We've been asked to bid for a fleet of driverless forklift stackers for a plastics producer's warehouse. They want to move two pallets of bagged granulate side by side in one trip, and sometimes a single pallet in the middle. The load is 3,000 kg in total at a 500 mm load centre. The pallets are 1,000 mm wide across the forks, with closed bottom boards 22 mm thick and openings 100 mm high above them. The truck has to set loads down on a rack level at 2.7 m, and correct a sideways error of 80 mm there without backing out.

It works indoors on level concrete and passes doors 2.7 m high. Keep it within 4.2 m long with the forks, 1.9 m wide when set up for two pallets, and 6.5 t unladen. Laden, it should travel at 4 km/h or better and stop within 1.2 m once the brakes close. It must work ten hours on a charge at an average draw of 2 kW. The site's 48 V chargers press against the truck's left flank, with two contacts 90 mm apart and 530 mm above the floor. Nothing may be laid in the floor for guidance. People walk in the same aisles, so ISO 3691-4 applies.

They buy by tender. Once the specification is met, price decides, so aim for the middle of the market, not a showpiece. Their own workshop will keep the trucks running, and the tender asks for wear parts that can be bought from more than one supplier. Plan on about 100 trucks a year. How we make it, and who supplies us, is up to you.

The designer's answer:

## What two pallets side by side demand

The load is 29.4 kN. Two 1,000 mm pallets with a gap between them are over 2 m wide, wider than the truck may be. Their closed bottom boards leave no room for wheels underneath. The worst cases are:

- full load at full height
- full load shifted 100 mm sideways
- an emergency stop with the load low

| Choice | Taken | Rejected, and why |
|---|---|---|
| Carrying the load | Counterbalance | Legs beside the pallets would stand over 2.1 m apart; the limit is 1.9 m |
| Mast | Two stages, about 2.1 m lowered | One stage would need its upper rollers at 525 + 2,742 = 3,267 mm; the doors are 2,700 |
| Forks | Four sliding forks | Four fixed forks would leave only two under a single pallet; at 1,000 kg each, it could weigh 2,000 kg at most |
| Moving the inner forks | Pushed in by the outer forks, returned by springs | Two more cylinders, with their hoses and valves |
| Wheels | Two load wheels, one steered drive wheel | Four wheels need a pivoting axle to stay on the floor |

## Balancing 3 t on the load axle

The fork face is 568 mm ahead of the load axle, so the load's moment is 3,000 × 1.068 = 3,205 kg m. Four flame-cut slabs, 101.6 mm thick, weigh about 1,750 kg. Their centre is about 1.48 m behind the axle, which gives 2,590 kg m. Battery, drive unit and frame add the rest. I estimate 4,560 kg m for the whole truck, 1.4 times the load, to be proved on a tilting platform. In an emergency stop the brakes' 10.7 kN could tip it only with the laden centre of gravity above 1,355 kg m × 9.81 / 10.7 kN = 1.24 m; with the load low it lies below that.

The mass budget is 5.2 t, but the sum of the pieces is nearer 5.6 t. Even if all 8.6 t laden stood on the load axle, each wheel would carry 4.3 t, and one of them 4.7 t at full side shift, of its rated 5 t. Each 60 mm axle is held at both ends and sees about 50 MPa.

## Mast and tilt

Two 60 mm cylinders raise the inner stage 1,500 mm, and two leaf chains double that at the carriage. Each chain carries 3,725 kg × 9.81 / 2 = 18.3 kN, against a breaking load of 98 kN.

The full load, tilted 2° forward at full height, puts about 37 kN m on the mast. If 70% of that falls on one channel because of side shift, the stress is 26 kN m / 159 cm³ = 163 MPa in S355.

## Four forks that open and close

The forks stand at ±355 and ±785 mm for two pallets, and at about ±161 and ±250 mm for one. Each outer fork has two arms of 54 × 47.6 mm, sliding in acetal-lined tubes. With the forks open, an arm overhangs its liner by 165 mm. On the left fork, whose arms are closer together, fore-and-aft bending gives 119 MPa and vertical bending 26 MPa, 145 MPa together.

Inner forks hang from claws on the top tube. Their springs push with about 600 N when open, more than the estimated 300 N of friction.

## Force on each axis

| Axis | Needed | Available |
|---|---|---|
| Traction | 8.6 t × 2% rolling drag = 1.7 kN | 23 N m × 30 × 0.92 / 0.1715 m = 3.7 kN |
| Steering | about 770 N m for seconds, scrubbing at a standstill | 610 N m rated, 1,500 peak |
| Lift | about 76 kN | 5,655 mm² × 15 MPa = 85 kN |
| Tilt | 37 kN m | 2 × 46 kN × 0.52 m = 48 kN m |
| Side shift | about 155 kN of contact force × 0.14 = 22 kN | 28.5 kN in its weaker direction |
| Fork spread | about 1 kN of spring, plus friction | 12 kN |

A four-point slewing bearing, 250 × 400 × 50 mm, carries the drive unit. Its seat is faced after welding, because a warped seat would distort the ring.

## Making 100 a year

| Pieces | Material | Process, and what it asks |
|---|---|---|
| Frame, lugs, ties | S355 | Laser or flame cut, welded; flat profiles, pivot holes drilled in line afterwards |
| Ballast | S235 | Flame cut, bolted |
| Mast channels, carriage bars | S355 | Mostly sawn stock; constant sections |
| Arms | S355 | Sawn bright bar, milled lead-ins and grooves |
| Axles and pins | 42CrMo4 | Turned, induction hardened |
| Ring gear, pinion | C45 | Hobbed, hardened |
| Side pads, hook pads, wear strips | Phosphor bronze | Turned, sawn or laser cut; greased |
| Fork liners | Acetal | Sawn from extruded profile |
| Covers | DC01 | Laser cut, bent; 3 mm sheet throughout |
| Nose | ABS | Vacuum formed; 1.2° draft and rounded recesses |
| Hooks | Ductile iron | Sawn bar, milled seats |

The nose needs one forming tool and the liners need an extrusion die. Nearly everything else comes from stock sections, plate and general machines; the small circuit board for the stop circuit is made to order. Forks, wheels, bearings, cylinders, gearbox, motors, battery and electronics are bought.

## Finding the way, and stopping for people

A lidar on a post looks out at about 2.3 m, above the lowered mast. Three safety scanners watch near the floor, one in the nose and one beside each load wheel. A stop opens two relays, drops the main contactor, shuts the lift's blocking valve and lets springs close three brakes.

## Cables and hoses that move

The drive unit's cables hang in a free loop from a clamp and swing with ±95° of steering. Hoses and signal cables to the carriage pass over pulleys on the inner mast, so they follow the chain. The handler's hoses stand in loops that bend with the side shift.

## Assembly and service

1. Weld and machine the frame, then bolt in ballast and battery.
2. Lift the drive unit in from below; lower in the power unit and the two prewired electrical plates, then set up the sensor post.
3. Build the mast, carriage and handler as one group, and pin it to the frame.
4. Fit wheels, forks, covers and nose, and then the post's head and lamps.

The battery lifts out through the hatch once one bearer is off. The drive wheel's bolts are reached through a 380 × 364 mm opening behind a screwed door.

## Check against the brief

| Target | Verdict |
|---|---|
| 3,000 kg at 500 mm | Balance and static stress met by calculation, 1.4 times the load and 163 MPa in S355; fatigue at the mast's and handler's welds not shown, to be worked out before release; stability to be tested |
| Two pallets or one | Met; 140 mm between two 1,000 mm pallets |
| Pallet openings | Met; lowered forks fill 35 to 80 mm, the opening 22 to 122 mm |
| Rack at 2.7 m | Met; fork tops reach 3,080 mm |
| 80 mm sideways | Travel met, 100 mm each way; moving the full load to be tested |
| Door 2.7 m | Met with the mast lowered; 2,385 mm |
| Length 4.2 m | Met; 3,692 mm |
| Width 1.9 m | Met; 1,659 mm over the open fork carriers, 1,719 mm over all at full side shift |
| 6.5 t unladen | Met on either figure; to be weighed |
| 4 km/h laden | Met; limited to 1.3 m/s, or 4.7 km/h |
| Stop in 1.2 m | Met by calculation; the load wheels alone give 7.9 kN and 0.92 m |
| Ten hours at 2 kW | Not shown; 51.2 V × 460 Ah × 85% / 2 kW = 10 h when new, with nothing to spare for ageing. The battery needs more ampere-hours, or the buyer has to be asked about charging during the shift |
| 48 V charger contacts | Sizes met; 90 mm apart, 530 mm high. The flank is open: left facing the nose, right facing the forks. If the buyer counts from the forks, the plate must change sides |
| Nothing in the floor | Met in principle; navigation to be tested on site |
| ISO 3691-4 | Not shown; risk assessment, performance levels and scanner fields around two pallets to be worked out, then to be tested |
| Wear parts from several suppliers | Partly met: wheel bearings and chains are standard; slewing bearing, forks, wheels and mast rollers to be confirmed; fork liners, claw shoes and all bronze wear parts are made to our own drawings, which we hand to the buyer before release. For these parts the need is still missed: two makers of each have to be found and named by then, and for the liners we have to settle whether the second maker borrows our extrusion die or cuts its own; the model names no makers |
| Mid-market price | Not costed; parts and labour at 100 a year to be priced before we bid |

There are three trade-offs:

- **One-sided loads:** the truck refuses a pallet on one fork pair only, because the mast head would be loaded from one side. A single pallet goes in the middle.
- **Raised loads:** at full height and full load it tips at about 5°, so it needs level floors and creeps at 0.3 m/s. This hazard stays open: with the mast tilted 2° forward it tips sooner, and with the load at full height the centre of gravity lies above the 1.24 m at which an emergency stop could tip the truck. We have to work out that angle and the stop from 0.3 m/s, and ask the buyer how level the aisles are.
- **Drive wheel grip:** laden, only (4,560 − 3,205) / 1.5 = 900 kg rests on the drive wheel. That is why the load wheels have brakes of their own.

design.py (build123d, millimetres) builds the pieces and their assembly, and ends with product, the parts list, where each made piece names the folder of its shop programs. Its other words: bodies: what moves as one, the first standing still; joins: how the copies of a body hold; joints: a tree, each at 0 in the pose drawn; stops: copies that meet at the end of a range; loops: pins that close a linkage; couples: gears, screws, belts and cables; followers: pushed along until they touch; rolls: how it runs on the floor; springs: their two ends; cables: drawn only; order: each copy with the way it comes from, and how far; show: about six seconds of the product at work; along: threaded on before the wire is fixed; carries: the load of its use; yearly: how many are made in a year; spec: the ratings, loads, sizes and flows of such a product; drives: what moves each axis; tools: tool points with their payload. Part 1 of 6:

FILE: design.py
"""Driverless counterbalanced stacker for 3 t, with a two-stage mast and a four-fork double pallet handler.

x runs from the load axle toward the nose, y across, z up. Plates, bars and covers are drawn about the truck's
datum (the floor under the middle of the load axle); of a pair, the one at +y is drawn and is copy 1.
"""

import math
from functools import cache

from build123d import *


SIDES = (1, -1)
X, Y, Z = Vector(1, 0, 0), Vector(0, 1, 0), Vector(0, 0, 1)

# Stock sheet and plate
SHEET, GAUGE_3_16, QUARTER, GAUGE_5_16, GAUGE_3_8, HALF_INCH = 3.04, 4.76, 6.35, 7.94, 9.53, 12.7
PLATE_16, PLATE_19, INCH, PLATE_32, PLATE_38, PLATE_51, PLATE_76, PLATE_102 = 15.88, 19.05, 25.4, 31.75, 38.1, 50.8, 76.2, 101.6
WASHER_T, LARGE_WASHER_T = 2, 2.5
PIN_PLAY = 0.3  # of a fixed pin in its cut or drilled holes

# Body
HALF, SKIRT, DECK, SEAM = 600, 70, 1020, 1445
SHOULDER_Z, SHOULDER_Y = 975, 530
SIDE_IN, SIDE_TOP, WELL_TOP = HALF - PLATE_16, 740, 625
FLOOR = SKIRT + PLATE_16
RAIL_IN = 340
RAIL_OUT, RAIL_MID = RAIL_IN + INCH, RAIL_IN + INCH / 2
BEARER_TOP = DECK - SHEET
RAIL_TOP = BEARER_TOP - INCH
FRONT_WALL, REAR_WALL, REAR_WALL_TOP = 300, 1133, 890
TAIL_BACK, TAIL_TOP = 1876, 740
TAIL_FRONT = TAIL_BACK - PLATE_76
BAY_HALF, BAY_TOP = 190, 450  # the tail plate's opening, through which the drive wheel comes out when it is steered square
DOOR_HALF, DOOR_TOP, DOOR_FOOT_HALF, DOOR_WAIST, DOOR_SEAM, DOOR_SCREW_Y = 276, 463, 228, 238, 2, 212
BALLAST_FRONT, BALLAST_TOP, BALLAST_STEP = 1160, 975, (1300, 930)  # the looms cross over the step
BALLAST_OUT = RAIL_OUT + 2 * PLATE_102
CROSS_WINDOW, BATTERY_WINDOW, REAR_WINDOW = (590, 665, 470, 560), (872, 954, 912, 965), (1152, 1270, 934, 972)  # the looms pass before and behind the battery, not over it
LOOM_WINDOWS = [(350, 520, 470, 560), CROSS_WINDOW, BATTERY_WINDOW, REAR_WINDOW]
SHACKLE_AT, EYE_BOLT_Y = (115, 570), 250  # the truck is slung from both rails and from two M24 eye bolts in the tail plate
FRONT_BEARER, HATCH_BEARER, NOSE_BEARER, BEARER_HALF, HATCH_BEARER_HALF = 645, 850, 1505, 520, 470
BRIDGE_X = (1190, 1440)
DECK_HALF, BAND_SCREW_Y, LATCH_Y = 484, 505, (130, 400)
BAND_LOW, BAND_FRONT = 718, 520
BAND_LEG = [(208, 604), (306, 520), (502, BAND_LOW)]
COWL_FOOT, COWL_KNEE = 222, 955
LID_ALONG, LID_HALF, LID_LAP = (110, 430), 275, 25  # up the cowl's slope, over the filler, the filter and the hand lowering valve
STRIP_ENDS = [(289, 628), (478, 823)]
CHARGE_AT, CHARGE_PITCH = (1000, 530), 90
CHARGE_WINDOW, CHARGE_POST_Y, CHARGE_STUD, LUG_T, LUG_D, LUG_L = (-75, 75, -30, 62), 570, 20, 4, 14, 50  # behind the charge plate
GUARD_RAIL_D, GUARD_RAIL_Z, GUARD_RAIL_START, GUARD_RAIL_X, GUARD_RAIL_R = 25.4, 115, 557, 1985, 100
GUARD_RAIL_Y = HALF + GUARD_RAIL_D / 2

# Nose shell
NOSE_WALL, NOSE_DRAFT, NOSE_START, NOSE_LOW, NOSE_EDGE = 4, 1.2, SEAM + 2, 88, 16
RECESS_RIM, RECESS_ROOT = 13, 7  # radii no tighter than the sheet is thick
CROWN_X, CROWN_Z, CROWN_PLAN_R, CROWN_R = 1972, 250, 1900, 2900
FACET_ANGLE, FACET_OFF, FACET_Z, FACET_R = 40.5, 1757, 50, 6800
RECESS_FLOOR = TAIL_BACK + NOSE_WALL
CAMERA_Z = 585
NOSE_TOP = Plane((NOSE_START, 0, DECK), x_dir=X.rotate(Axis.Y, NOSE_DRAFT), z_dir=Z.rotate(Axis.Y, NOSE_DRAFT))
CONSOLE = NOSE_TOP.shift_origin(NOSE_TOP.from_local_coords((112, 0, 0)))
CONSOLE_HALF, CONSOLE_H, CONSOLE_FLAT, CONSOLE_DEEP = 442, 178, 84, 225
PANEL_RISE = Vector(CONSOLE_FLAT - CONSOLE_DEEP, 0, CONSOLE_H)
PANEL = CONSOLE * Plane((CONSOLE_DEEP, 0, 0) + PANEL_RISE / 2, x_dir=Y, z_dir=Y.cross(PANEL_RISE)).location
PANEL_HOLE = 22.3  # IEC 60947 mounting hole
BUTTONS, KEY_SWITCH = [(-320 + 45 * k, 35) for k in range(4)], (290, -30)
STATUS_LAMPS = [(42, s * 322) for s in SIDES]
CONSOLE_STOP = (52, 98)
NOSE_SCANNER, SCANNER_FACE, SCANNER_LEAD = (1998, 0, 245), 1940, 30
SLEEVE_OD, SLEEVE_HOLE = 19.05, 21
HOOD_H, HOOD_SLOT = 62, (20, 38)  # the scanner's status lamps show through the slot

# Wheel covers
ARCH_R, ARCH_Z, CHEEK_Y = 400, 240, 680
GUARD_X, GUARD_Y = -250, 635
CHEEK_BLOCKS = [(ARCH_R - SHEET - INCH / 2, 105), (ARCH_R - SHEET - INCH / 2, 175), (40, 445)]
POD_Y, POD_LOW, POD_SILL, POD_TOP, POD_SHELF = 790, 75, 92, 320, 208
POD_PATH = [(190, CHEEK_Y + SHEET), (140, CHEEK_Y + SHEET), (-165, POD_Y), (GUARD_X - SHEET, POD_Y), (GUARD_X - SHEET, 590)]
POD_SCANNER = (-194, 728)
POD_LEAD, POD_LUG = (355, 302), (54, 12, 22)  # the lug: its x, and its screw and its end from the cheek

# Sensor post
POST_X, POST_W, POST_D, POST_WALL, POST_TOP = 1286, 101.6, 63.5, 6.35, 2180
POST_FACE = POST_X + POST_D / 2
HEAD_X, HEAD_HALF, HEAD_TOP, ROOF_Z = (1180, 1458), 90, 2280, 2380
LIDAR_X, BEACON_X, DOME_Z = 1297, 1390, 1568
LAMP_SHELF, AERIAL_AT, SIDE_LAMP_AT = 1462, (1288, 160), (1277, 110)
FRONT_LAMPS = [(80, 1432), (-68, 1415)]
LAMP_PIVOT, LAMP_R = 52, 31
SIDE_BEAM, FRONT_BEAM, SPOT_BEAM = 52, 53.5, 58  # from the vertical: the red lines fall at y = +-1910 and x = 3310, the blue spot at x = 3640
POST_LEADS, GROMMET_D = (1435, 1490), 20

# Load wheels
WHEEL_D, WHEEL_W, AXLE_D = 457, 178, 60
AXLE_Z = WHEEL_D / 2
WHEEL_Y = (RAIL_OUT + SIDE_IN) / 2
BEARING_OD, BEARING_W = 130, 31
KEEPER_W, KEEPER_PITCH, KEEPER_BITE, KEEPER_SLOT, PIN_TAIL = 25, 60, 7, 8.5, 17
SLOT_LOW = -PIN_TAIL - 0.2
PIN_LEAD, AXLE_SHIM = (1.2, 4), 2  # the taper that leads a pin in, across and along
HUB_R, WHEEL_BRAKE_R, WHEEL_BRAKE_PCD, WHEEL_DISC = 88, 160, 250, (30, 40)
RELEASE_PCD, RELEASE_ANGLE, RELEASE_HOLE = 220, 135, 20

# Drive and steering
STEER_X, TYRE_D, TYRE_W = 1500, 343, 140
DRIVE_Z = TYRE_D / 2
GEARBOX_TOP, LAY_Y, HELICAL_RATIO, BEVEL_RATIO = 420, 125, 4, 7.5
MODULE, RING_TEETH, PINION_TEETH, BACKLASH = 4, 108, 20, 0.3
RING_T = 24.5
RING_TOP = GEARBOX_TOP + RING_T
SLEW_BORE, SLEW_RACE, SLEW_OD, SLEW_H, SLEW_STEP = 250, 322, 400, 45, 5
SLEW_SEAT, SLEW_SEAT_D, SLEW_SEAT_DEPTH, SHELF_BORE = RING_TOP + SLEW_H + SLEW_STEP, 404, 1.5, 310
SHELF_LOW = SLEW_SEAT - SLEW_SEAT_DEPTH
SHELF_TOP = SHELF_LOW + INCH
PINION_ANGLE = 130
PINION_AT = STEER_X * X + (X * MODULE * (RING_TEETH + PINION_TEETH) / 2).rotate(Axis.Z, PINION_ANGLE)
PINION_LOW, PINION_FACE, PINION_H, PINION_HUB, PINION_BORE, KEY_W = GEARBOX_TOP + 1, 26, 52, 50.8, 25, 8
ENCODER_ANGLE, ENCODER_HOLE, MOTOR_PILOT, DOWEL_D = 230, 90, 90, 12  # each pinion lifts out through its unit's pilot hole
ENCODER_AT = STEER_X * X + (PINION_AT - STEER_X * X).rotate(Axis.Z, ENCODER_ANGLE - PINION_ANGLE)
MOTOR_FLANGE, SPIGOT_H, SLEW_PCD = 234, 35, 360
STEER_LOCK, STOP_LUG_W, STOP_REACH, STOP_LOW = 95, 40, 285, 380
LOOP_CLAMP, LOOP_Z, LOOP_LANES = (1270, 1300), 944, [(230, 12), (246, 12), (262, 12), (276, 6), (286, 6), (216, 6)]  # y and diameter of each of the drive unit's cables
NOSE_LEAD_AT = (1770, -200)
MOTOR_TOP, BRAKE_TOP, BRAKE_PCD = 740, 800, 132

# Mast
MAST_X, CHANNEL_W, CHANNEL_H, CHANNEL_WALL = -236, 152.4, 57.15, 19.05
MAST_FRONT, MAST_BACK = MAST_X - CHANNEL_W / 2, MAST_X + CHANNEL_W / 2
OUTER_Y, INNER_Y, MAST_LOW, MAST_TOP = RAIL_IN, 279, 80, 2080
STROKE, RAISED = 1500, 105
INNER_LOW, INNER_TOP = MAST_LOW + RAISED, 2047 + RAISED
WELD_GAP = 1  # beside the channels, so that the jig and not the torch sets their spacing
TIE_Y, TIE_BACK, MID_TIE, LOW_TIE, STAY_Y = 370, 8, 1630, 915, 206
LOW_TIE_LEAD, CLAMP_H = (-22, -70), 24
MID_TIE_TOP, FOOT_TOP = MID_TIE + PLATE_51, MAST_LOW + PLATE_38
PIVOT, PIVOT_D, BUSH_OD, FOOT_LUG_OUT, PIVOT_SHIM = (-75, 330), 50, 60, 335.5, 1.5
PIVOT_BLOCK_X, PIVOT_BLOCK_H, PIVOT_CHEEK_OUT = (5, 105), 100, RAIL_IN - PLATE_38
GREASE_OFF = 12  # of the grease way from the pivot pin's axis
FOOT_LUG_IN = FOOT_LUG_OUT - PLATE_32
TILT_EYE, TILT_BASE, TILT_PIN_D, TILT_BUSH_OD = (-15, 850), (520, 790), 25, 32
CLEVIS_HALF, CLEVIS_GAP = 35, 30  # each clevis floats 2.3 either way on its plate, which takes up the welding
TILT_LENGTH = math.dist(TILT_EYE, TILT_BASE)
TILT_RANGE = [-2, 5]
RAM_X, RAM_Y, RAM_TOP, RAM_D = -112, 245, 1990, 70
RAM_SPIGOT_LOW = MAST_LOW - 0.2  # a washer on the spigot's end keeps the barrel from lifting off the foot plate
BAND_OD, BAND_BORE, BAND_Z, BAND_SCREW = 76.2, 70.6, (1738, 1786), 62
LUBRICATOR_AT = (-18, 1936)  # from the channel's middle, and its height
OUTER_GREASE_Z, INNER_GREASE_Z = 680, 1600  # a nipple in each web, where both of its side pads pass
ROLLER_D, ROLLER_W, ROLLER_BORE, STUB_COLLAR, STUB_SPIGOT = 113.9, 34, 50, 4.5, 50
STUB_END, PAD_D, PAD_SPIGOT, PAD_SPIGOT_L, PAD_SHIM, PAD_PLAY = STUB_COLLAR + ROLLER_W - 5, 44, 30, 14, 2.5, 0.5
INNER_ROLLERS, CARRIAGE_ROLLERS = (125 + RAISED, 550 + RAISED), (110 + 2 * RAISED, 525 + 2 * RAISED)
SHEAVE_X, SHEAVE_Z, SHEAVE_R, SHEAVE_PIN_D, CHAIN_Y = -160, INNER_TOP - 100, 60, 40, 150
SHEAVE_W, SHEAVE_GROOVE, SHEAVE_HUB = 44, 35, 45.4  # the groove takes the 32 long pins of a BL644 chain
BRACKET_Y, BRACKET_LOW = (CHAIN_Y - 23 - HALF_INCH, CHAIN_Y + 23), SHEAVE_Z - 48
BRACKET_OUT, FLANGE_TIP = BRACKET_Y[1] + HALF_INCH, INNER_Y - CHANNEL_H
HEAD_TAB, INNER_TIE_H, WELD_BEVEL = (14, 100), 150, 8  # the tab's overhang and length
PULLEY_Y, PULLEY_R, PULLEY_W = 93, 84, 40

# Carriage
BAR_BACK, BAR_HALF, BAR_TOP = -337.7, 595, 785
BAR_FRONT, BAR_LOW = BAR_BACK - PLATE_38, BAR_TOP - 508  # ISO 2328 class 3: 508 over the bars
UPPER_BAR_T, UPPER_BAR_H, LOWER_BAR_H, STIFFENER_T, STIFFENER_H, END_W = 22.225, 101.6, 152.4, 34.925, 69.85, 50.8
UPPER_BAR_BACK, UPPER_BAR_LOW = BAR_FRONT + UPPER_BAR_T, BAR_TOP - UPPER_BAR_H
STIFFENER_BACK, STIFFENER_TOP = UPPER_BAR_BACK + STIFFENER_T, UPPER_BAR_LOW + STIFFENER_H
CHEEK_PLATE_OUT = INNER_Y - (OUTER_Y - INNER_Y)
CHEEK_PLATE_IN = CHEEK_PLATE_OUT - INCH
OVERRUN = 10  # of the carriage past full lift, up to its stops, so that the chains never pull against them
CARRIAGE_STOP_X, CARRIAGE_STOP_H, CARRIAGE_STOP_TOP = (-230, -198), 70, BRACKET_LOW - (STROKE - RAISED) - OVERRUN
ANCHOR_LOW = 380
ANCHOR_TOP = ANCHOR_LOW + INCH
VALVE_TOP, PALLET_CAMERA_Z = ANCHOR_TOP + 75, 316
WEAR_STRIP_Z, WEAR_STRIP_HALF = (758, 400), 500
GROOVE_W, GROOVE_DEPTH, GROOVE_PATH = 6.35, 1.5, [(80 * k, 13 * (-1) ** abs(k)) for k in range(-5, 6)]  # y, and z from the strip's middle
LIFT_BORE, SHIFT_BORE, SPREAD_BORE = 60, 55, 40
SHIFT, SHIFT_X, SHIFT_Z, SHIFT_ROD_END, SHIFT_PORTS = 100, -349.5, 560, 60, (265, 505)

# Handler
BACK_REAR = BAR_FRONT - GAUGE_5_16
BACK_FRONT, BACK_HALF = BACK_REAR - PLATE_19, 620
HANDLER_Z, BACK_Z = 628.5, (378, 879)
TUBE_H, TUBE_D, TUBE_WALL, TUBE_R, TUBE_SLOT, TUBE_SLOT_L, SLOT_R = 82.55, 76.2, 9.525, 14.3, 32, 425, 9
GUIDE_L = 1000
TUBE_JOINT = BACK_HALF - GUIDE_L
LINER_WALL, LINER_PLAY, LINER_CORNERS, LINER_Y = 2.5, 0.25, (4, 2), (TUBE_JOINT + HALF_INCH / 2, BACK_HALF - 0.5)  # the corners' chamfers, at the front and at the back
GUIDE_SHIM, GUIDE_SHIM_W, SHIM_BED = 2.5, 45, 0.5  # each shim lies this deep in the liner
TUBE_X = BACK_FRONT - TUBE_D / 2
ARM_OFF = {1: 156.5, -1: 243.5}  # above and below the handler's middle, for the fork at +y and at -y
TUBE_TOP = ARM_OFF[-1] + TUBE_H / 2
ARM_H, ARM_D, ARM_L = 53.975, 47.625, 665
LINER_BACK, LINER_TOP = (size / 2 + LINER_PLAY + LINER_WALL for size in (ARM_D, ARM_H))
ARM_LEAD, ARM_LEAD_ANGLE = 2.5, 30
SHOE_W, SHOE_H, SHOE_WALL, SHOE_PLAY = 88.9, 31.75, 6, 3  # the lower shoe hangs this far clear of its tube
SHOE_FRONT, CLAW_WALL, CLAW_LIP = TUBE_X - SHOE_W / 2, 12.7, 11
CARRIER_REAR, CARRIER_W, CARRIER_Z, INNER_CARRIER_TOP = SHOE_FRONT - CLAW_WALL, 88.9, (275, 935), 957
CARRIER_FRONT = CARRIER_REAR - INCH
CARRIER_PAD, CARRIER_PAD_H = CARRIER_FRONT + PLATE_38, 72
NECK, NECK_GROOVE, NECK_PITCH = 25.4, 25.5, 28
NECK_KEY = (NECK - (TUBE_X - ARM_D / 2 - CARRIER_PAD)) / 2  # how deep the neck lies in the arm, and in the carrier's pad
OUTER_FORK_Y, INNER_FORK_Y, SPREAD = 785, 355, 535
INNER_TRAVEL = SPREAD - (OUTER_FORK_Y - INNER_FORK_Y - CARRIER_W)
HOOK_Y, HOOK_L, HOOK_BAR, HOOK_H, HOOK_PITCH, HOOK_SINK = 400, 150, 63.5, 38, 55, 17
HOOK_SINK_D, HOOK_PLAY, HOOK_PAD_LEG, HOOK_PAD_T = 25, 0.6, 28.575, 6.35
HOOK_BACK, HOOK_LIP = BACK_REAR + HOOK_BAR, HOOK_BAR - HOOK_H
HOOK_SEAT, LOWER_HOOK_SEAT = UPPER_BAR_BACK + HOOK_PLAY + HOOK_PAD_T, BAR_BACK + HOOK_PLAY
HOOK_GREASE = (HOOK_SEAT - 8.5, HOOK_PITCH / 2)
CLAW_L, CLAW_T, CLAW_W, CLAW_PITCH = CLAW_WALL + SHOE_W + CLAW_LIP, 25.4, 76.2, 112
CLAW_STOP_L, CLAW_STOP_H, CLAW_STOP_Y = 70, 34.925, INNER_FORK_Y + CLAW_W / 2
SWITCH_AT, NODE_HALF, NODE_Z, NODE_DEEP = (CLAW_STOP_Y - 5, 861), 90, (822, 872), 40
SPREAD_OFF, SPREAD_FEET, SPREAD_PORTS, SPREAD_SOCKET = 66, 190, (-15, -45), -75
PORT_BLOCK = (-90, 0, 11, 41)  # along a spread cylinder, and from its axis toward the handler's middle
SPRING_OFF, SPRING_BASE, SPRING_OD, SPRING_WIRE, SPRING_ROD_D, SPRING_ROD_HOLE = 20, 380, 36, 5, 22.225, 23
SPRING_END, SPRING_TAIL = INNER_FORK_Y - HALF_INCH / 2, SPRING_BASE + HALF_INCH + 3
SPRING_FITTED, SPRING_FREE, SPRING_COILS = SPRING_END + SPRING_BASE, 982, 90  # 600 N with the fork open, 1060 closed; its shoes rub with about 300
SPRING_X = (BACK_FRONT + SHOE_FRONT) / 2
SHANK, FORK_W, FORK_L, BLADE, BLADE_TOP, FORK_TOP = 45, 76.2, 1070, 45, 80 + 2 * RAISED, 965
FORK_TIP, FORK_TAPER, FORK_NOSE, HEEL_R = 18, 600, (20, 200), (25, 55)  # the nose: how far each side comes in, and over what length
FORK_GROOVE, TIP_SENSOR_D, TIP_SENSOR_Z, DUCT_D, DUCT_END_Z = (8, 10), 8, BLADE_TOP - 9.5, 7, BLADE_TOP - 18
FORK_FACE = CARRIER_FRONT - SHANK
FORK_END = FORK_FACE - FORK_L
FORK_BOLTS = [(y, HANDLER_Z + z) for y in (-19, 19) for z in (-200, -112, 112, 200)]
UPRIGHT_A, UPRIGHT_WALL, UPRIGHT_KNEE, UPRIGHT_R, UPRIGHT_BEND, UPRIGHT_TIP = 38.1, 3, 1840, 300, 6, 160
UPRIGHT_X, UPRIGHT_LOW = FORK_FACE + SHANK / 2, FORK_TOP + GAUGE_3_8
FORK_Y = [OUTER_FORK_Y, -OUTER_FORK_Y, INNER_FORK_Y, -INNER_FORK_Y]
LOAD_SENSOR_Z, HEEL_SENSOR_Z, EAR_Y, EAR_HOLE = 1045, 305, (555, 612), 945
LOAD_CENTRE, PAYLOAD = 500, 3000

# Electrics: x and z of each unit's middle on its plate, then its width and height
# The main power studs and most signal sockets stand above the side plates, so that a straight tool reaches them once a band is off; each plate lifts out through the hatch.
POWER_FACE, SIGNAL_FACE = RAIL_OUT + GAUGE_3_8, -RAIL_OUT - QUARTER
ELECTRIC_PLATE = (676, 1150, 540, 980)
POWER_UNITS = {"pump inverter": (760, 862, 165, 232), "traction inverter": (1066, 862, 165, 232), "steering inverter": (1066, 640, 140, 180),
               "converter": (760, 640, 130, 180), "fuse": (913, 858, 130, 45), "contactor": (913, 785, 100, 70), "steering fuse": (913, 700, 110, 30)}
SIGNAL_UNITS = {"computer": (800, 650, 220, 160), "vehicle controller": (760, 922, 165, 110), "safety controller": (1066, 922, 165, 110), "radio switch": (760, 800, 150, 100)}
UNIT_DEPTH = {"pump inverter": 70, "traction inverter": 70, "steering inverter": 55, "converter": 55, "fuse": 42, "contactor": 70, "steering fuse": 30,
              "computer": 62, "vehicle controller": 45, "safety controller": 85, "radio switch": 45}
# Studs and keyed sockets: their place from the unit's middle, along x and z, and their diameter
SOCKET_PITCH = 28
SOCKETS = {
    "fuse": {"in": (30, 0, 18), "out": (-30, 0, 18)},
    "steering fuse": {"in": (18, 0, 12), "out": (-18, 0, 12)},
    "contactor": {"in": (17, -10, 18), "out": (-17, -10, 18), "coil": (0, 22, 12)},
    "converter": {"in+": (-28, 77, 10), "in-": (0, 77, 10), "out": (28, 77, 12)},
    "pump inverter": {"B+": (45, 82, 18), "link+": (45, 42, 18), "B-": (45, 2, 18), "U": (-45, 82, 18), "V": (-45, 42, 18), "W": (-45, 2, 18), "CAN in": (45, -70, 12), "CAN out": (0, -70, 12)},
    "traction inverter": {"B-": (-45, 88, 18), "B+": (-45, 42, 18), "link-": (-45, 2, 18), "U": (45, 82, 18), "V": (45, 42, 18), "W": (45, 2, 18), "brake": (45, -40, 12), "encoder": (45, -70, 12),
                          "aux+": (0, -40, 12), "aux-": (0, -70, 12), "key": (0, -100, 12), "CAN in": (-45, -100, 12), "CAN out": (-45, -70, 12)},
    "steering inverter": {"B+": (-36, 40, 12), "B-": (-6, 40, 12), "CAN out": (-36, 70, 12), "CAN in": (-6, 70, 12), "motor": (32, 70, 16)},
    **{unit: {k: (SOCKET_PITCH * (k % 4 - 1.5), SOCKET_PITCH * (1 - k // 4), 12) for k in range(count)} for unit, count in (("safety controller", 12), ("radio switch", 7), ("vehicle controller", 10))},
}
SOCKET_H, PLUG_H = 6, 12.8
BOARD_PLUGS = {"supply": (-42, 40), "stop loop": (-45, -38), "controller": (-71, 24), "computer": (-71, 8),
               "left brake": (16, 34), "right brake": (16, 16), "valves": (16, -2), "blocking valve": (16, -20), "contactor": (16, -37)}
BOARD_AT, BOARD_SIZE, BOARD_T, BOARD_STAND = (1066, 803), (160, 100), 1.6, 10
BOARD_HOLES = [(a * (BOARD_SIZE[0] / 2 - 5), b * (BOARD_SIZE[1] / 2 - 5)) for a in (1, 0, -1) for b in SIDES]
BOARD = Plane((BOARD_AT[0], SIGNAL_FACE - BOARD_STAND, BOARD_AT[1]), x_dir=X, z_dir=-Y).location
BATTERY_X, BATTERY_HALF, BATTERY_TOP, BATTERY_LUG = (680, REAR_WALL), 325, 790, 12
MANAGER, MANAGER_TOP = (860, 965, -20, 200), BATTERY_TOP + 45
TANK_X, TANK_HALF, TANK_TOP = (340, 600), 240, 370
PUMP_X = sum(TANK_X) / 2
BLOCKING_VALVE_AT, TRANSDUCER_AT = ((PUMP_X + x, 220, TANK_TOP + 55) for x in (40, -30))


# ---------------------------------------------------------------- places

def seat(point, way):
    """A place whose z points along way."""
    return Plane(Vector(point), z_dir=Vector(way)).location


def way_of(place):
    return (place * Pos(Z)).position - place.position


def across(y0, y1):
    """Both places of a plate that is drawn from y0 to y1."""
    return [Location(), Pos(0, -(y0 + y1), 0)]


def turned(z):
    """Both places of a piece whose twin is turned over about the truck's middle line at height z."""
    return [Location(), Pos(0, 0, 2 * z) * Rot(180, 0, 0)]


def circle(count, pcd, start=0.0):
    return [(pcd / 2 * math.cos(a), pcd / 2 * math.sin(a)) for a in (math.radians(start + 360 * k / count) for k in range(count))]


def corners(x, z, w, h, edge=10):
    return [(x + a * (w / 2 - edge), z + b * (h / 2 - edge)) for a in SIDES for b in SIDES]


def ears(x, z, w, h):
    return [(x + a * (w / 2 - 9), z) for a in SIDES]


def channel_places(y, z):
    return [Pos(MAST_X, s * y, z) * Rot(0, 0, 90 + 90 * s) for s in SIDES]


def arm_places(y):
    return [Pos(TUBE_X, s * y, HANDLER_Z + a * ARM_OFF[s]) * Rot(90 - 90 * s, 0, 0) for s in SIDES for a in SIDES]


def release_points(s, y):
    """In line with the two release screws of the wheel brake on side s."""
    return [(x, y, AXLE_Z + s * z) for x, z in circle(2, RELEASE_PCD, RELEASE_ANGLE)]


def keeper_x(pin_x, pin_d):
    return pin_x + pin_d / 2 - KEEPER_BITE + KEEPER_W / 2


TILT_WAY = Vector(TILT_EYE[0] - TILT_BASE[0], 0, TILT_EYE[1] - TILT_BASE[1]).normalized()
TILT_CYLINDERS = [Plane((TILT_BASE[0], s * RAIL_MID, TILT_BASE[1]), x_dir=Y.cross(TILT_WAY), z_dir=TILT_WAY).location for s in SIDES]
TILT_PINS = [place * Pos(0, 0, along) * Rot(0, 180 * (along > 0), 0) * Rot(0, 0, 90 - 90 * s) for along in (0, TILT_LENGTH) for s, place in zip(SIDES, TILT_CYLINDERS)]
KEPT_PINS = {"axle": (0, AXLE_Z, AXLE_D, HALF), "pivot": (*PIVOT, PIVOT_D, RAIL_OUT), "sheave": (SHEAVE_X, SHEAVE_Z, SHEAVE_PIN_D, BRACKET_OUT)}
BEARERS = [Pos(FRONT_BEARER, 0, BEARER_TOP), Pos(HATCH_BEARER, 0, BEARER_TOP), NOSE_TOP.location * Pos(NOSE_BEARER - NOSE_START, 0, -NOSE_WALL)]
HOOKS = [*(Pos(0, s * HOOK_Y, BAR_TOP + HOOK_PAD_T) for s in SIDES), Pos(0, 0, BAR_LOW - 0.5) * Rot(180, 0, 0)]
HOOK_PADS = [place * Pos(HOOK_SEAT, 0, 0) * Rot(0, 180, 0) for place in HOOKS[:2]]
# Each inner fork hangs on two claws, and a third keeps it to the lowest tube.
CLAWS = [Pos(CARRIER_REAR, s * (INNER_FORK_Y - inward), HANDLER_Z + a * (TUBE_TOP + SHOE_WALL + play)) * Rot(90 - 90 * a, 0, 0) for s in SIDES for inward, a, play in ((0, 1, 0), (CLAW_PITCH, 1, 0), (0, -1, SHOE_PLAY))]
SHOES = [place * Pos(CLAW_WALL + SHOE_W / 2, 0, 0) * Rot(-90, 0, 0) for place in CLAWS]
CLAW_STOPS = [Pos(BACK_REAR - PLATE_19 / 2, s * (CLAW_STOP_Y + CLAW_STOP_L / 2), z) * Rot(90 - 90 * a, 0, 0) for s in SIDES for a, z in zip(SIDES, BACK_Z[::-1])]
LOAD_SENSORS = [*(Pos(UPRIGHT_X + UPRIGHT_A / 2, y, LOAD_SENSOR_Z) * Rot(turn, 0, 0) for y, turn in zip(FORK_Y, (180, 0, 0, 180))),
                *(Plane((CARRIER_REAR - INCH / 2, s * (INNER_FORK_Y - CARRIER_W / 2), HEEL_SENSOR_Z), x_dir=-s * Y, z_dir=-s * Z).location for s in SIDES)]
WHEEL_BRAKES = [place * Pos(0, WHEEL_Y, AXLE_Z) for place in turned(AXLE_Z)]
STEERING_ENCODER = Pos(ENCODER_AT + SHELF_TOP * Z) * Rot(0, 0, ENCODER_ANGLE)
DOWELS = [(STEER_X + x, y, SHELF_TOP) for x, y in circle(2, SLEW_PCD, 42.5)]
DOWEL_PRESS = 0.015  # an m6 pin in the shelf's reamed hole
LUBRICATORS = [place * Plane((LUBRICATOR_AT[0], 0, LUBRICATOR_AT[1]), x_dir=Z, z_dir=-Y).location for place in channel_places(OUTER_Y, 0)]
CHARGE_POSTS = [Plane((CHARGE_AT[0] + a * CHARGE_PITCH / 2, CHARGE_POST_Y, CHARGE_AT[1]), x_dir=X, z_dir=-Y).location for a in SIDES]
COWL_WAY = Vector(BAND_FRONT - COWL_FOOT, 0, COWL_KNEE - WELL_TOP - SHEET)
COWL = Plane((COWL_FOOT, 0, WELL_TOP + SHEET), x_dir=COWL_WAY, z_dir=COWL_WAY.cross(Y)).location
SCANNERS = [Pos(NOSE_SCANNER), *(Pos(POD_SCANNER[0], s * POD_SCANNER[1], POD_SHELF) * Rot(0, 0, 90 * s) for s in SIDES)]
POD_WAY = (Vector(POD_PATH[2]) - Vector(POD_PATH[1])).normalized()
POD_FACES = [Plane((-12, s * (POD_PATH[1][1] + 152 * POD_WAY.Y / -POD_WAY.X), 252), x_dir=(POD_WAY.X, s * POD_WAY.Y, 0), z_dir=(POD_WAY.Y, -s * POD_WAY.X, 0)).location for s in SIDES]
STOP_PLATES = [CONSOLE.location * Plane((CONSOLE_STOP[0], s * CONSOLE_HALF, CONSOLE_STOP[1]), x_dir=X, z_dir=s * Y).location for s in SIDES]
STOP_BUTTONS = [*(place * Pos(0, 0, SHEET) for place in STOP_PLATES), *(Pos(POD_SCANNER[0], s * POD_SCANNER[1], POD_TOP + SHEET) for s in SIDES)]
STRIP_WAY = Vector(STRIP_ENDS[1][0] - STRIP_ENDS[0][0], 0, STRIP_ENDS[1][1] - STRIP_ENDS[0][1])
STRIPS = [Plane(Vector(STRIP_ENDS[0][0], s * (HALF + SHEET), STRIP_ENDS[0][1]) + STRIP_WAY / 2, x_dir=STRIP_WAY, z_dir=s * Y).location for s in SIDES]
PROJECTORS = [*(Plane((SIDE_LAMP_AT[0], s * SIDE_LAMP_AT[1], LAMP_SHELF - GAUGE_3_16), x_dir=s * Y, z_dir=-Z).location for s in SIDES),
              *(Plane((POST_FACE + GAUGE_3_16, y, z), x_dir=-Z, z_dir=X).location for y, z in FRONT_LAMPS)]
LAMP_HEADS = [place * Pos(0, 0, LAMP_PIVOT) * Rot(0, angle, 0) for place, angle in zip(PROJECTORS, (SIDE_BEAM, SIDE_BEAM, 90 - FRONT_BEAM, 90 - SPOT_BEAM))]
AERIALS = [Pos(AERIAL_AT[0], s * AERIAL_AT[1], LAMP_SHELF) for s in SIDES]
# Each panel device: its place on the panel's face, and the panel's thickness
PANEL_DEVICES = {"console": [*((PANEL * Pos(p), SHEET) for p in (*BUTTONS, KEY_SWITCH)), *((CONSOLE.location * Pos(*p, CONSOLE_H), SHEET) for p in STATUS_LAMPS), *((p, 2 * SHEET) for p in STOP_BUTTONS[:2])],
                 "far pod": [(STOP_BUTTONS[2], SHEET)], "near pod": [(STOP_BUTTONS[3], SHEET)], "head": [(Pos(BEACON_X, 0, HEAD_TOP), SHEET)], "lamp bracket": [(p, GAUGE_3_16) for p in AERIALS]}

# ---------------------------------------------------------------- screws: class 8.8, set with medium threadlocker

STANDARD = {"Cap screw": "ISO4762", "Hex bolt": "ISO4017", "Button screw": "ISO7380", "Flat screw": "ISO10642", "Set screw": "ISO4026"}
PITCH = {3: 0.5, 4: 0.7, 5: 0.8, 6: 1, 8: 1.25, 10: 1.5, 12: 1.75, 16: 2, 20: 2.5, 24: 3}
CLEARANCE = {3: 3.4, 4: 4.5, 5: 5.5, 6: 6.6, 8: 9, 10: 11, 12: 13.5, 16: 17.5, 20: 22}
SCREWS = {}


def fasten(name, kind, seats):
    """Lists a set of screws of one kind by the seats of their heads."""
    SCREWS[name] = (kind, list(seats))


def size_of(kind):
    d, length = kind.split(" M")[1].split("x")
    return int(d), int(length)


for s, side in zip(SIDES, ("far", "near")):
    k = SIDES.index(s)
    fasten(f"{side} ballast", "Hex bolt M20x230", (seat((x, s * BALLAST_OUT, z), s * Y) for x, z in ((1230, 830), (1660, 830), (1600, 300))))
    for pin, (x, z, d, y) in KEPT_PINS.items():
        fasten(f"{side} {pin} keeper", "Hex bolt M10x20", (seat((keeper_x(x, d), s * (y + GAUGE_5_16), z + a * KEEPER_PITCH / 2), s * Y) for a in SIDES))
    fasten(f"{side} electric plate", "Cap screw M8x25", (seat((x, (POWER_FACE, SIGNAL_FACE)[k], z), s * Y) for x in (854, 972) for z in (752, 940)))
    fasten(f"{side} wheel brake", "Hex bolt M12x35", (seat((x, s * HALF, AXLE_Z + z), s * Y) for x, z in circle(3, WHEEL_BRAKE_PCD)))
    fasten(f"{side} base pin", "Button screw M8x20", [TILT_PINS[k] * seat((0, CLEVIS_HALF + 6, 32), Y)])
    fasten(f"{side} eye pin", "Button screw M8x20", [TILT_PINS[2 + k] * seat((0, CLEVIS_HALF + 6, 32), Y)])
    fasten(f"{side} spread foot", "Button screw M8x20", (seat((BACK_FRONT - 8, a * SPREAD_FEET, HANDLER_Z - s * SPREAD_OFF + b * 34), -X) for a in SIDES for b in SIDES))
    fasten(f"{side} spread rod", "Cap screw M16x45", [seat((TUBE_X, s * (OUTER_FORK_Y + INCH / 2), HANDLER_Z - s * SPREAD_OFF), s * Y)])
    fasten(f"{side} spring base", "Button screw M8x20", [seat((SPRING_X, -s * (SPRING_TAIL + 3), HANDLER_Z - s * SPRING_OFF), -s * Y)])
    fasten(f"{side} spring rod", "Cap screw M8x25", [seat((SPRING_X, s * (INNER_FORK_Y + HALF_INCH / 2), HANDLER_Z - s * SPRING_OFF), s * Y)])
    fasten(f"{side} end post", "Button screw M8x40", (seat((BACK_REAR - PLATE_19 / 2, s * (BACK_HALF + PLATE_19), HANDLER_Z + z), s * Y) for z in (-200, 0, 200)))
    fasten(f"{side} fork switch", "Cap screw M5x20", (seat((BACK_REAR + 12, s * SWITCH_AT[0], SWITCH_AT[1] + a * 8), X) for a in SIDES))
    fasten(f"{side} hook pad", "Flat screw M6x16", (HOOK_PADS[k] * Pos(18.5, a * HOOK_PITCH / 2, HOOK_PAD_T - 0.5) for a in SIDES))
    fasten(f"{side} lubricator", "Button screw M5x12", (LUBRICATORS[k] * Pos(a * 17, 0, 3) for a in SIDES))
    fasten(f"{side} post", "Button screw M5x12", (seat((POST_X + 5, s * POST_W / 2, DOME_Z + a * 15), s * Y) for a in SIDES))
    fasten(f"{side} pod lid", "Button screw M6x12", [Pos(POD_LUG[0], s * (CHEEK_Y + POD_LUG[1]), POD_TOP + SHEET)])
    fasten(f"{side} guard", "Button screw M8x20", (seat((x, s * y, WELL_TOP + SHEET), Z) for x, y in ((60, RAIL_MID), (-70, HALF - PLATE_16 / 2), (-15, HALF - PLATE_16 / 2))))
    fasten(f"{side} rim", "Button screw M8x16", (seat((ARCH_R, s * (HALF + 22), z), X) for x, z in CHEEK_BLOCKS[:2]))
    fasten(f"{side} cheek", "Button screw M8x16", [seat((CHEEK_BLOCKS[2][0], s * CHEEK_Y, CHEEK_BLOCKS[2][1]), s * Y)])
    fasten(f"{side} pod back", "Button screw M6x12", (seat((172, s * (CHEEK_Y + SHEET), z), s * Y) for z in (125, 275)))
    fasten(f"{side} pod front", "Button screw M6x12", (seat((GUARD_X - SHEET, s * 607, z), -X) for z in (125, 275)))
    fasten(f"{side} pod cover", "Button screw M6x12", (POD_FACES[k] * Pos(a * 100, 0, SHEET) for a in SIDES))
    fasten(f"{side} scanner", "Cap screw M5x12", (SCANNERS[1 + k] * Pos(0, a * 32, GAUGE_3_16) for a in SIDES))
    fasten(f"{side} band", "Button screw M8x20", (seat((x, s * BAND_SCREW_Y, DECK), Z) for x in (FRONT_BEARER, 1230, 1400)))
    fasten(f"{side} strip", "Cap screw M3x8", (STRIPS[k] * Pos(a * 130, 0, 4) for a in SIDES))
    fasten(f"{side} guard rail", "Button screw M8x40", (seat((x, s * (HALF + GUARD_RAIL_D), GUARD_RAIL_Z), s * Y) for x in (600, 1000, 1400)))
    fasten(f"{side} stop plate", "Button screw M3x8", (STOP_PLATES[k] * Pos(a * 20, b * 39, SHEET) for a in SIDES for b in SIDES))
    fasten(f"{side} head", "Button screw M5x12", (seat((x, s * HEAD_HALF, POST_TOP + HALF_INCH / 2), s * Y) for x in (1215, 1420)))
    fasten(f"{side} projector", "Cap screw M8x16", [PROJECTORS[k] * seat((0, 0, -GAUGE_3_16), -Z)])
fasten("motor", "Cap screw M8x25", (seat((STEER_X + x, y, GEARBOX_TOP + 12), Z) for x, y in circle(4, 216, 45)))
fasten("brake", "Cap screw M8x70", (seat((STEER_X + x, y, BRAKE_TOP - 4), Z) for x, y in circle(3, BRAKE_PCD)))
fasten("encoder", "Cap screw M4x12", (seat((STEER_X, a * 36, BRAKE_TOP + 4), Z) for a in SIDES))
fasten("drive wheel", "Hex bolt M12x35", (seat((STEER_X + x, 5, DRIVE_Z + z), -Y) for x, z in circle(7, 120, 90)))
fasten("slewing inner", "Cap screw M12x70", (seat((STEER_X + x, y, RING_TOP + SLEW_H - 16), Z) for x, y in circle(8, 285, 22.5)))
fasten("slewing outer", "Cap screw M12x50", (seat((STEER_X + x, y, SHELF_TOP), Z) for x, y in circle(8, SLEW_PCD, 20)))
fasten("steering motor", "Cap screw M8x25", (seat(PINION_AT + (x, y, SHELF_TOP + 12), Z) for x, y in circle(4, 136, PINION_ANGLE + 45)))
fasten("steering encoder", "Cap screw M8x25", (STEERING_ENCODER * Pos(0, a * 58, 10) for a in SIDES))
fasten("loop clamp", "Cap screw M6x70", (seat((sum(LOOP_CLAMP) / 2, y, LOOP_Z - 12), -Z) for y in (202, 300)))
fasten("pinion", "Set screw M6x10", [Pos(PINION_AT) * Rot(0, 0, PINION_ANGLE) * seat((0, PINION_BORE / 2 + 10, PINION_LOW + 40), Y)])
fasten("pinion end", "Hex bolt M10x20", [seat(PINION_AT + (PINION_LOW - LARGE_WASHER_T) * Z, -Z)])
fasten("power unit", "Cap screw M10x20", (seat((x, s * (TANK_HALF + 30), FLOOR + 6), Z) for x in (TANK_X[0] + 40, TANK_X[1] - 40) for s in SIDES))
fasten("valve block", "Cap screw M8x25", (seat((PUMP_X + a * 95, 170, TANK_TOP + 12), Z) for a in SIDES))
fasten("battery", "Hex bolt M12x35", (seat((REAR_WALL - BATTERY_LUG, s * y, BATTERY_TOP + 45), -X) for s in SIDES for y in (215, 275)))
fasten("charge plate", "Cap screw M6x20", (seat((x, HALF + 10, z), Y) for x, z in corners(*CHARGE_AT, 200, 260, 15)))
for unit, box in POWER_UNITS.items():
    fasten(unit, "Cap screw M6x16", (seat((x, POWER_FACE + 8, z), Y) for x, z in (corners(*box) if box[3] > 100 else ears(*box))))
for unit, box in SIGNAL_UNITS.items():
    fasten(unit, "Cap screw M5x10", (seat((x, SIGNAL_FACE - 4, z), -Y) for x, z in ears(*box)))
fasten("board", "Cap screw M3x6", (BOARD * Pos(*p, BOARD_T) for p in BOARD_HOLES))
fasten("bearers", "Flat screw M10x45", (place * Pos(0, s * RAIL_MID, 0) for place in BEARERS[:2] for s in SIDES))
fasten("nose bearer", "Flat screw M10x45", (BEARERS[2] * Pos(0, s * RAIL_MID, 0) for s in SIDES))
fasten("bridge", "Flat screw M10x45", (Pos(x, s * RAIL_MID, BEARER_TOP) for x in (1295, 1400) for s in SIDES))
fasten("cowl top", "Button screw M8x20", (Pos(FRONT_BEARER, s * LATCH_Y[1], DECK) for s in SIDES))
fasten("cowl foot", "Button screw M8x20", (Pos(178, s * RAIL_MID, WELL_TOP + SHEET) for s in SIDES))
fasten("service lid", "Button screw M6x12", (COWL * Pos(along + a * 12, s * 180, SHEET) for a, along in zip(SIDES, LID_ALONG) for s in SIDES))
fasten("deck", "Button screw M8x20", (Pos(x, s * 440, DECK) for x in (1315, 1415) for s in SIDES))
fasten("nose top", "Button screw M8x20", (BEARERS[2] * Pos(0, s * LATCH_Y[1], NOSE_WALL + WASHER_T) for s in SIDES))
fasten("console", "Button screw M8x16", (CONSOLE.location * seat((x, s * 412, -NOSE_WALL - WASHER_T), -Z) for x in (40, 150) for s in SIDES))
fasten("nose foot", "Button screw M8x20", (seat((RECESS_FLOOR + WASHER_T, s * 257, 190), X) for s in SIDES))
fasten("service door", "Button screw M8x20", (seat((TAIL_BACK + GAUGE_3_8, s * DOOR_SCREW_Y, z), X) for s in SIDES for z in (160, DOOR_TOP - 14)))
fasten("display", "Button screw M3x8", (PANEL * Pos(x, y, 4) for x, y in corners(0, 0, 264, 168, 8)))
fasten("scanner plate", "Cap screw M8x70", (seat((SCANNER_FACE, s * 70, z), X) for s in SIDES for z in (125, 180, 215)))
fasten("rail stays", "Cap screw M8x140", (seat((GUARD_RAIL_X + GUARD_RAIL_D / 2, s * 250, GUARD_RAIL_Z), X) for s in SIDES))
fasten("nose scanner", "Cap screw M5x12", (SCANNERS[0] * Pos(0, a * 32, GAUGE_3_16) for a in SIDES))
fasten("nose camera", "Cap screw M5x25", (seat((RECESS_FLOOR + 8, s * 58, CAMERA_Z), X) for s in SIDES))
fasten("lidar", "Cap screw M5x12", (seat((LIDAR_X, s * 35, HEAD_TOP - SHEET), -Z) for s in SIDES))
fasten("roof", "Button screw M6x16", (Pos(1200, s * 12, HEAD_TOP + GAUGE_3_16) for s in SIDES))
fasten("lamp bracket", "Button screw M6x12", (seat((POST_FACE + GAUGE_3_16, s * 30, 1352), X) for s in SIDES))
fasten("front lamps", "Button screw M8x16", (place * seat((0, 0, -GAUGE_3_16), -Z) for place in PROJECTORS[2:]))
fasten("dome", "Cap screw M4x12", (seat((POST_FACE + 7, 0, DOME_Z + a * 44), X) for a in SIDES))
fasten("ram bands", "Cap screw M8x16", (Pos(RAM_X + BAND_SCREW, s * RAM_Y, MID_TIE_TOP + GAUGE_3_16) for s in SIDES))
fasten("clamps", "Cap screw M6x35", (Pos(SHEAVE_X + PULLEY_R + 22, s * PULLEY_Y, MID_TIE_TOP + CLAMP_H) for s in SIDES))
fasten("ram heads", "Cap screw M16x65", (Pos(RAM_X, s * RAM_Y, INNER_TOP + PLATE_38) for s in SIDES))
fasten("ram feet", "Hex bolt M10x20", (seat((RAM_X, s * RAM_Y, RAM_SPIGOT_LOW - LARGE_WASHER_T), -Z) for s in SIDES))
fasten("height encoder", "Cap screw M6x16", (Pos(RAM_X + 5, s * 52, FOOT_TOP + 6) for s in SIDES))
fasten("inclinometer", "Cap screw M6x16", (Pos(-22, s * 36, LOW_TIE + PLATE_38 + 6) for s in SIDES))
fasten("wear strips", "Flat screw M6x16", (seat((BACK_REAR + 0.5, y, z), -X) for z in WEAR_STRIP_Z for y in (-480, -160, 160, 480)))
fasten("carriage valve", "Cap screw M8x25", (Pos(-304, s * 72, ANCHOR_TOP + 12) for s in SIDES))
fasten("shift base", "Cap screw M16x75", [seat((SHIFT_X, BAR_HALF, SHIFT_Z), Y)])
fasten("shift rod", "Cap screw M16x45", [seat((SHIFT_X, SHIFT_ROD_END - INCH, SHIFT_Z), -Y)])
fasten("hooks", "Cap screw M16x65", (place * seat((HOOK_BACK - HOOK_SINK, a * HOOK_PITCH, HOOK_H / 2), X) for place in HOOKS for a in (-1, 0, 1)))
fasten("pallet camera", "Cap screw M5x20", (seat((BACK_FRONT - 8, s * 58, PALLET_CAMERA_Z), -X) for s in SIDES))
for k, y in enumerate(FORK_Y, 1):
    fasten(f"fork {k}", "Flat screw M12x70", (seat((FORK_FACE, y + dy, z), -X) for dy, z in FORK_BOLTS))
    fasten(f"upright {k}", "Cap screw M8x25", (Pos(UPRIGHT_X, y + a * 28.5, UPRIGHT_LOW) for a in SIDES))
for k, place in enumerate(arm_places(OUTER_FORK_Y), 1):
    fasten(f"neck {k}", "Cap screw M16x65", (place * seat((CARRIER_FRONT + HOOK_SINK - TUBE_X, a * NECK_PITCH, 0), -X) for a in (-1, 0, 1)))
for k, place in enumerate(LOAD_SENSORS, 1):
    fasten(f"load sensor {k}", "Cap screw M3x16", (place * seat((12, 0, a * 14), X) for a in SIDES))
for k, place in enumerate(SHOES, 1):
    fasten(f"shoe {k}", "Flat screw M6x16", [place * seat((0, SHOE_WALL - 0.5, 0), Y)])
for k, place in enumerate(CLAW_STOPS, 1):
    fasten(f"claw stop {k}", "Cap screw M10x55", (place * Pos(0, a * 17, CLAW_STOP_H) for a in SIDES))
fasten("handler node", "Cap screw M5x20", (seat((BACK_REAR + 12, s * (NODE_HALF + 9), sum(NODE_Z) / 2), X) for s in SIDES))


def seats_of(kind):
    return [place for k, places in SCREWS.values() if k == kind for place in places]


def pair(name):
    return f"far {name}", f"near {name}"


def under(name, grip):
    """The places of the nuts that take this set of screws through a grip."""
    return [place * seat((0, 0, -grip), -Z) for place in SCREWS[name][1]]


# Small bought parts, by the copy that they are fixed in
FITTINGS = {
    "Grommet": {"Post-1": [seat((POST_X - POST_D / 2, 0, POST_LEADS[0]), -X), *(seat((POST_X, s * POST_W / 2, z), s * Y) for s in SIDES for z in POST_LEADS)],
                "Scanner plate-1": [seat((SCANNER_FACE - GAUGE_3_16, 0, NOSE_SCANNER[2] - SCANNER_LEAD), -X)], "Low tie-1": [Pos(*LOW_TIE_LEAD, LOW_TIE + PLATE_38)],
                **{f"Loom ear-{n}": [seat((BACK_REAR, s * sum(EAR_Y) / 2, EAR_HOLE), -X)] for n, s in enumerate(SIDES, 1)},
                **{f"Well wall-{n}": [seat((FRONT_WALL, s * WHEEL_Y, AXLE_Z), -X)] for n, s in enumerate(SIDES, 1)}},
    "Weld nut": {"Head hood-1": under("roof", GAUGE_3_16 + SHEET), "Cowl-1": under("service lid", 2 * SHEET),
                 **{f"{hand} {host}-1": under(f"{side} pod {screwed}", 2 * SHEET) for hand, side in (("Left", "far"), ("Right", "near"))
                    for host, screwed in (("wheel guard", "front"), ("cheek", "back"), ("pod wall", "cover"))}},
}

# ---------------------------------------------------------------- features

def outline(*points):
    """A face through the points; a third number rounds that corner."""
    with BuildSketch() as sketch:
        Polygon(*[p[:2] for p in points], align=None)
        for u, v, radius in (p for p in points if len(p) == 3):
            fillet(sketch.vertices().sort_by_distance((u, v, 0))[0], radius)
    return sketch.sketch


def rect(u0, u1, v0, v1, radius=0):
    return outline(*[(u, v, radius) if radius else (u, v) for u, v in ((u0, v0), (u1, v0), (u1, v1), (u0, v1))])


def mirrored(*points):
    """The points of half an outline, and their images across u = 0."""
    return [*points, *[(-p[0], *p[1:]) for p in points[::-1] if p[0]]]


def folded(points, t, radius=None):
    """The section of a sheet, t thick, that lies on the left of the line through the points."""
    radius, line = radius or t, [Vector(p) for p in points]
    ways = [(b - a).normalized() for a, b in zip(line, line[1:])]
    right, left = [], []
    for point, before, after in zip(line, ways[:1] + ways, ways + ways[-1:]):
        moved = point + Z.cross(before + after) * t / (1 + before.dot(after))
        turn = before.cross(after).Z
        radii = [(), ()] if abs(turn) < 1e-9 else [(radius + t,), (radius,)][::1 if turn > 0 else -1]
        right.append((point.X, point.Y, *radii[0]))
        left.append((moved.X, moved.Y, *radii[1]))
    return outline(*right, *left[::-1])


def slab(axis, start, end, section, mode=Mode.ADD, frame=Location()):
    """Extrudes a section, drawn in the other two axes, from start to end along x, y or z."""
    plane = {"x": Plane.YZ.offset(start), "y": Plane.XZ.offset(-start), "z": Plane.XY.offset(start)}[axis]
    way = (frame * Pos({"x": X, "y": Y, "z": Z}[axis] * (end - start))).position - frame.position
    extrude(frame * plane.location * section, amount=way.length, dir=way.normalized(), mode=mode)


def block(x0, x1, y0, y1, z0, z1, mode=Mode.ADD):
    with Locations(((x0 + x1) / 2, (y0 + y1) / 2, (z0 + z1) / 2)):
        Box(abs(x1 - x0), abs(y1 - y0), abs(z1 - z0), mode=mode)


def boss(points, way, d, length, mode=Mode.ADD):
    with Locations(*[seat(p, way) for p in points]):
        Cylinder(d / 2, length, align=(Align.CENTER, Align.CENTER, Align.MIN), mode=mode)


def bore(points, way, d, length):
    boss(points, way, d, length, Mode.SUBTRACT)


def lathe(*points, axis="z", mode=Mode.ADD, at=(0, 0, 0)):
    """Revolves an outline of (radius, height) about z or y."""
    plane, about = (Plane.XZ, Z) if axis == "z" else (Plane.XY, Y)
    revolve(Pos(at) * plane.location * outline(*points), Axis(at, about), mode=mode)


def sink(places, *points):
    """Cuts a round hole with the outline of (radius, depth) at each place."""
    with BuildPart(mode=Mode.PRIVATE) as tool:
        lathe((0, 0), *[(r, -depth) for r, depth in points], *([(0, -points[-1][1])] if points[-1][0] else []))
    with Locations(*places):
        add(tool.part, mode=Mode.SUBTRACT)


def clear(*names, frame=Location()):
    """Clearance holes for these sets of screws, countersunk for flat heads."""
    for name in names:
        kind, places = SCREWS[name]
        d, length = size_of(kind)
        r, places = CLEARANCE[d] / 2, [frame.inverse() * p for p in places]
        if kind.startswith("Flat"):
            sink([p * Pos(0, 0, 1) for p in places], (1.12 * d + 1, 0), (r, 1.12 * d + 1 - r), (r, length))
        else:
            sink([p * Pos(0, 0, 1) for p in places], (r, 0), (r, length + 1))


def tap(*names, past=15, frame=Location()):
    """Tapped through holes for these sets of screws."""
    for name in names:
        d, length = size_of(SCREWS[name][0])
        sink([frame.inverse() * p for p in SCREWS[name][1]], (d / 2, 0), (d / 2, length + past))


def tap_drill(d):
    return {8: 6.8, 12: 10.2}.get(d, d - PITCH[d])


def blind_thread(places, d, depth):
    core, drilled = tap_drill(d) / 2, depth + 3 * PITCH[d]
    sink(places, (d / 2, 0), (d / 2, depth), (core, depth), (core, drilled), (0, drilled + core / math.tan(math.radians(59))))


def tap_blind(*names, frame=Location()):
    for name in names:
        d, length = size_of(SCREWS[name][0])
        blind_thread([frame.inverse() * p for p in SCREWS[name][1]], d, length + 2 * PITCH[d])


def thread(d, start, end, male=False, pitch=None):
    return {"male": male, "d": d, "pitch": pitch or PITCH[d], "from": list(Vector(start)), "to": list(Vector(end))}


def threads(name, grip, frame=Location(), only=slice(None)):
    """The tapped holes of a bought unit that takes this set of screws through a grip."""
    d, length = size_of(SCREWS[name][0])
    return [thread(d, *((frame.inverse() * p * Pos(0, 0, -depth)).position for depth in (grip, length + 2 * PITCH[d]))) for p in SCREWS[name][1][only]]


def gear_outline(teeth, blend):
    """Involute teeth of 20 degrees whose roots have this blend, one of them on +x."""
    pitch = MODULE * teeth / 2
    base, root, tip = pitch * math.cos(math.radians(20)), pitch - 1.25 * MODULE, pitch + MODULE
    involute = lambda r: math.tan(a := math.acos(min(base / r, 1))) - a
    half = lambda r: (math.pi * MODULE - BACKLASH) / (4 * pitch) + involute(pitch) - involute(r)
    start = max(base, root + blend)
    edges = []
    for k in range(teeth):
        at = lambda r, side, off=0, k=k: Vector(r, 0).rotate(Axis.Z, math.degrees(2 * math.pi * k / teeth + side * (half(r) + off / r)))
        for side in SIDES:
            edges += [Edge.make_three_point_arc(*[at(r, side) for r in (start, (start + tip) / 2, tip)]),
                      Edge.make_three_point_arc(at(root + blend, side), at(root + 0.3 * blend, side, 0.3 * blend), at(root, side, blend)),
                      *([Edge.make_line(at(root + blend, side), at(start, side))] if start == base else [])]
        edges += [Edge.make_line(at(tip, -1), at(tip, 1)), Edge.make_line(at(root, 1, blend), at(root, -1, blend, k + 1))]
    return Face(Wire(edges))

# ---------------------------------------------------------------- frame: welded S355 plate

def make_floor():
    with BuildPart() as floor:
        slab("z", SKIRT, FLOOR, outline(*[(x, y, *r) for y, x, *r in mirrored((SIDE_IN, FRONT_WALL - 15), (SIDE_IN, SEAM), (RAIL_IN - 12, SEAM), (RAIL_IN - 12, REAR_WALL + 30, 20))]))
        tap("power unit")
    return floor.part


def make_rail():
    ear_x, ear_z = TILT_BASE
    slope = [tuple((NOSE_TOP.location * Pos(x, 0, -NOSE_WALL - INCH)).position)[::2] for x in (0, 345)]
    with BuildPart() as rail:
        slab("y", RAIL_IN, RAIL_OUT, outline((-60, FLOOR), (TAIL_BACK, FLOOR), (TAIL_BACK, TAIL_TOP), slope[1], slope[0], (slope[0][0], RAIL_TOP), (615, RAIL_TOP), (615, 860, 20),
                                             (ear_x - 40, ear_z + 38, 36), (ear_x - 40, ear_z - 38, 36), (600, 715, 20), (540, WELL_TOP, 40), (-60, WELL_TOP), (-140, 400, 60), (-140, 260, 60)))
        for window in LOOM_WINDOWS:
            slab("y", RAIL_IN, RAIL_OUT, rect(*window, 14), Mode.SUBTRACT)
        for (x, z), d in (((0, AXLE_Z), AXLE_D + PIN_PLAY), (PIVOT, PIVOT_D), (TILT_BASE, TILT_BUSH_OD), (SHACKLE_AT, 40)):
            bore([(x, RAIL_IN, z)], Y, d, INCH)
        tap("far ballast", "far pivot keeper", "far electric plate")
        tap_blind("bearers", "nose bearer", "bridge", "cowl foot", "far guard")
    return rail.part


def make_pivot_block():
    with BuildPart() as spacer:
        block(*PIVOT_BLOCK_X, PIVOT_CHEEK_OUT, RAIL_IN, PIVOT[1] - PIVOT_BLOCK_H / 2, PIVOT[1] + PIVOT_BLOCK_H / 2)
    return spacer.part


def make_pivot_cheek():
    """Holds the inner end of a pivot pin; it is drilled in line with the rail after welding."""
    (x, z), half, end = PIVOT, PIVOT_BLOCK_H / 2 - 8, PIVOT_BLOCK_X[1] - 8
    with BuildPart() as cheek:
        slab("y", PIVOT_CHEEK_OUT - PLATE_16, PIVOT_CHEEK_OUT, outline((x - half, z - half, 40), (end, z - half, 5), (end, z + half, 5), (x - half, z + half, 40)))
        bore([(x, PIVOT_CHEEK_OUT, z)], -Y, PIVOT_D, PLATE_16)
    return cheek.part


def make_side_plate(s):
    side = ("far", "near")[s < 0]
    with BuildPart() as plate:
        slab("y", s * SIDE_IN, s * HALF, outline((-70, SKIRT), (SEAM, SKIRT), (SEAM, SIDE_TOP), (450, SIDE_TOP), (330, WELL_TOP), (-110, WELL_TOP), (-110, 110, 40)))
        bore([(0, s * SIDE_IN, AXLE_Z)], s * Y, AXLE_D + PIN_PLAY, PLATE_16)
        bore([(POD_LEAD[0], s * SIDE_IN, POD_LEAD[1])], s * Y, 44, PLATE_16)
        bore(release_points(s, s * SIDE_IN), s * Y, RELEASE_HOLE, PLATE_16)
        clear(f"{side} wheel brake")
        tap(f"{side} axle keeper", f"{side} guard rail")
        tap_blind(f"{side} guard")
        if s > 0:
            tap("charge plate")
            slab("y", SIDE_IN, HALF, Pos(CHARGE_AT) * rect(*CHARGE_WINDOW, 12), Mode.SUBTRACT)  # the posts pass with their lugs bolted on
    return plate.part
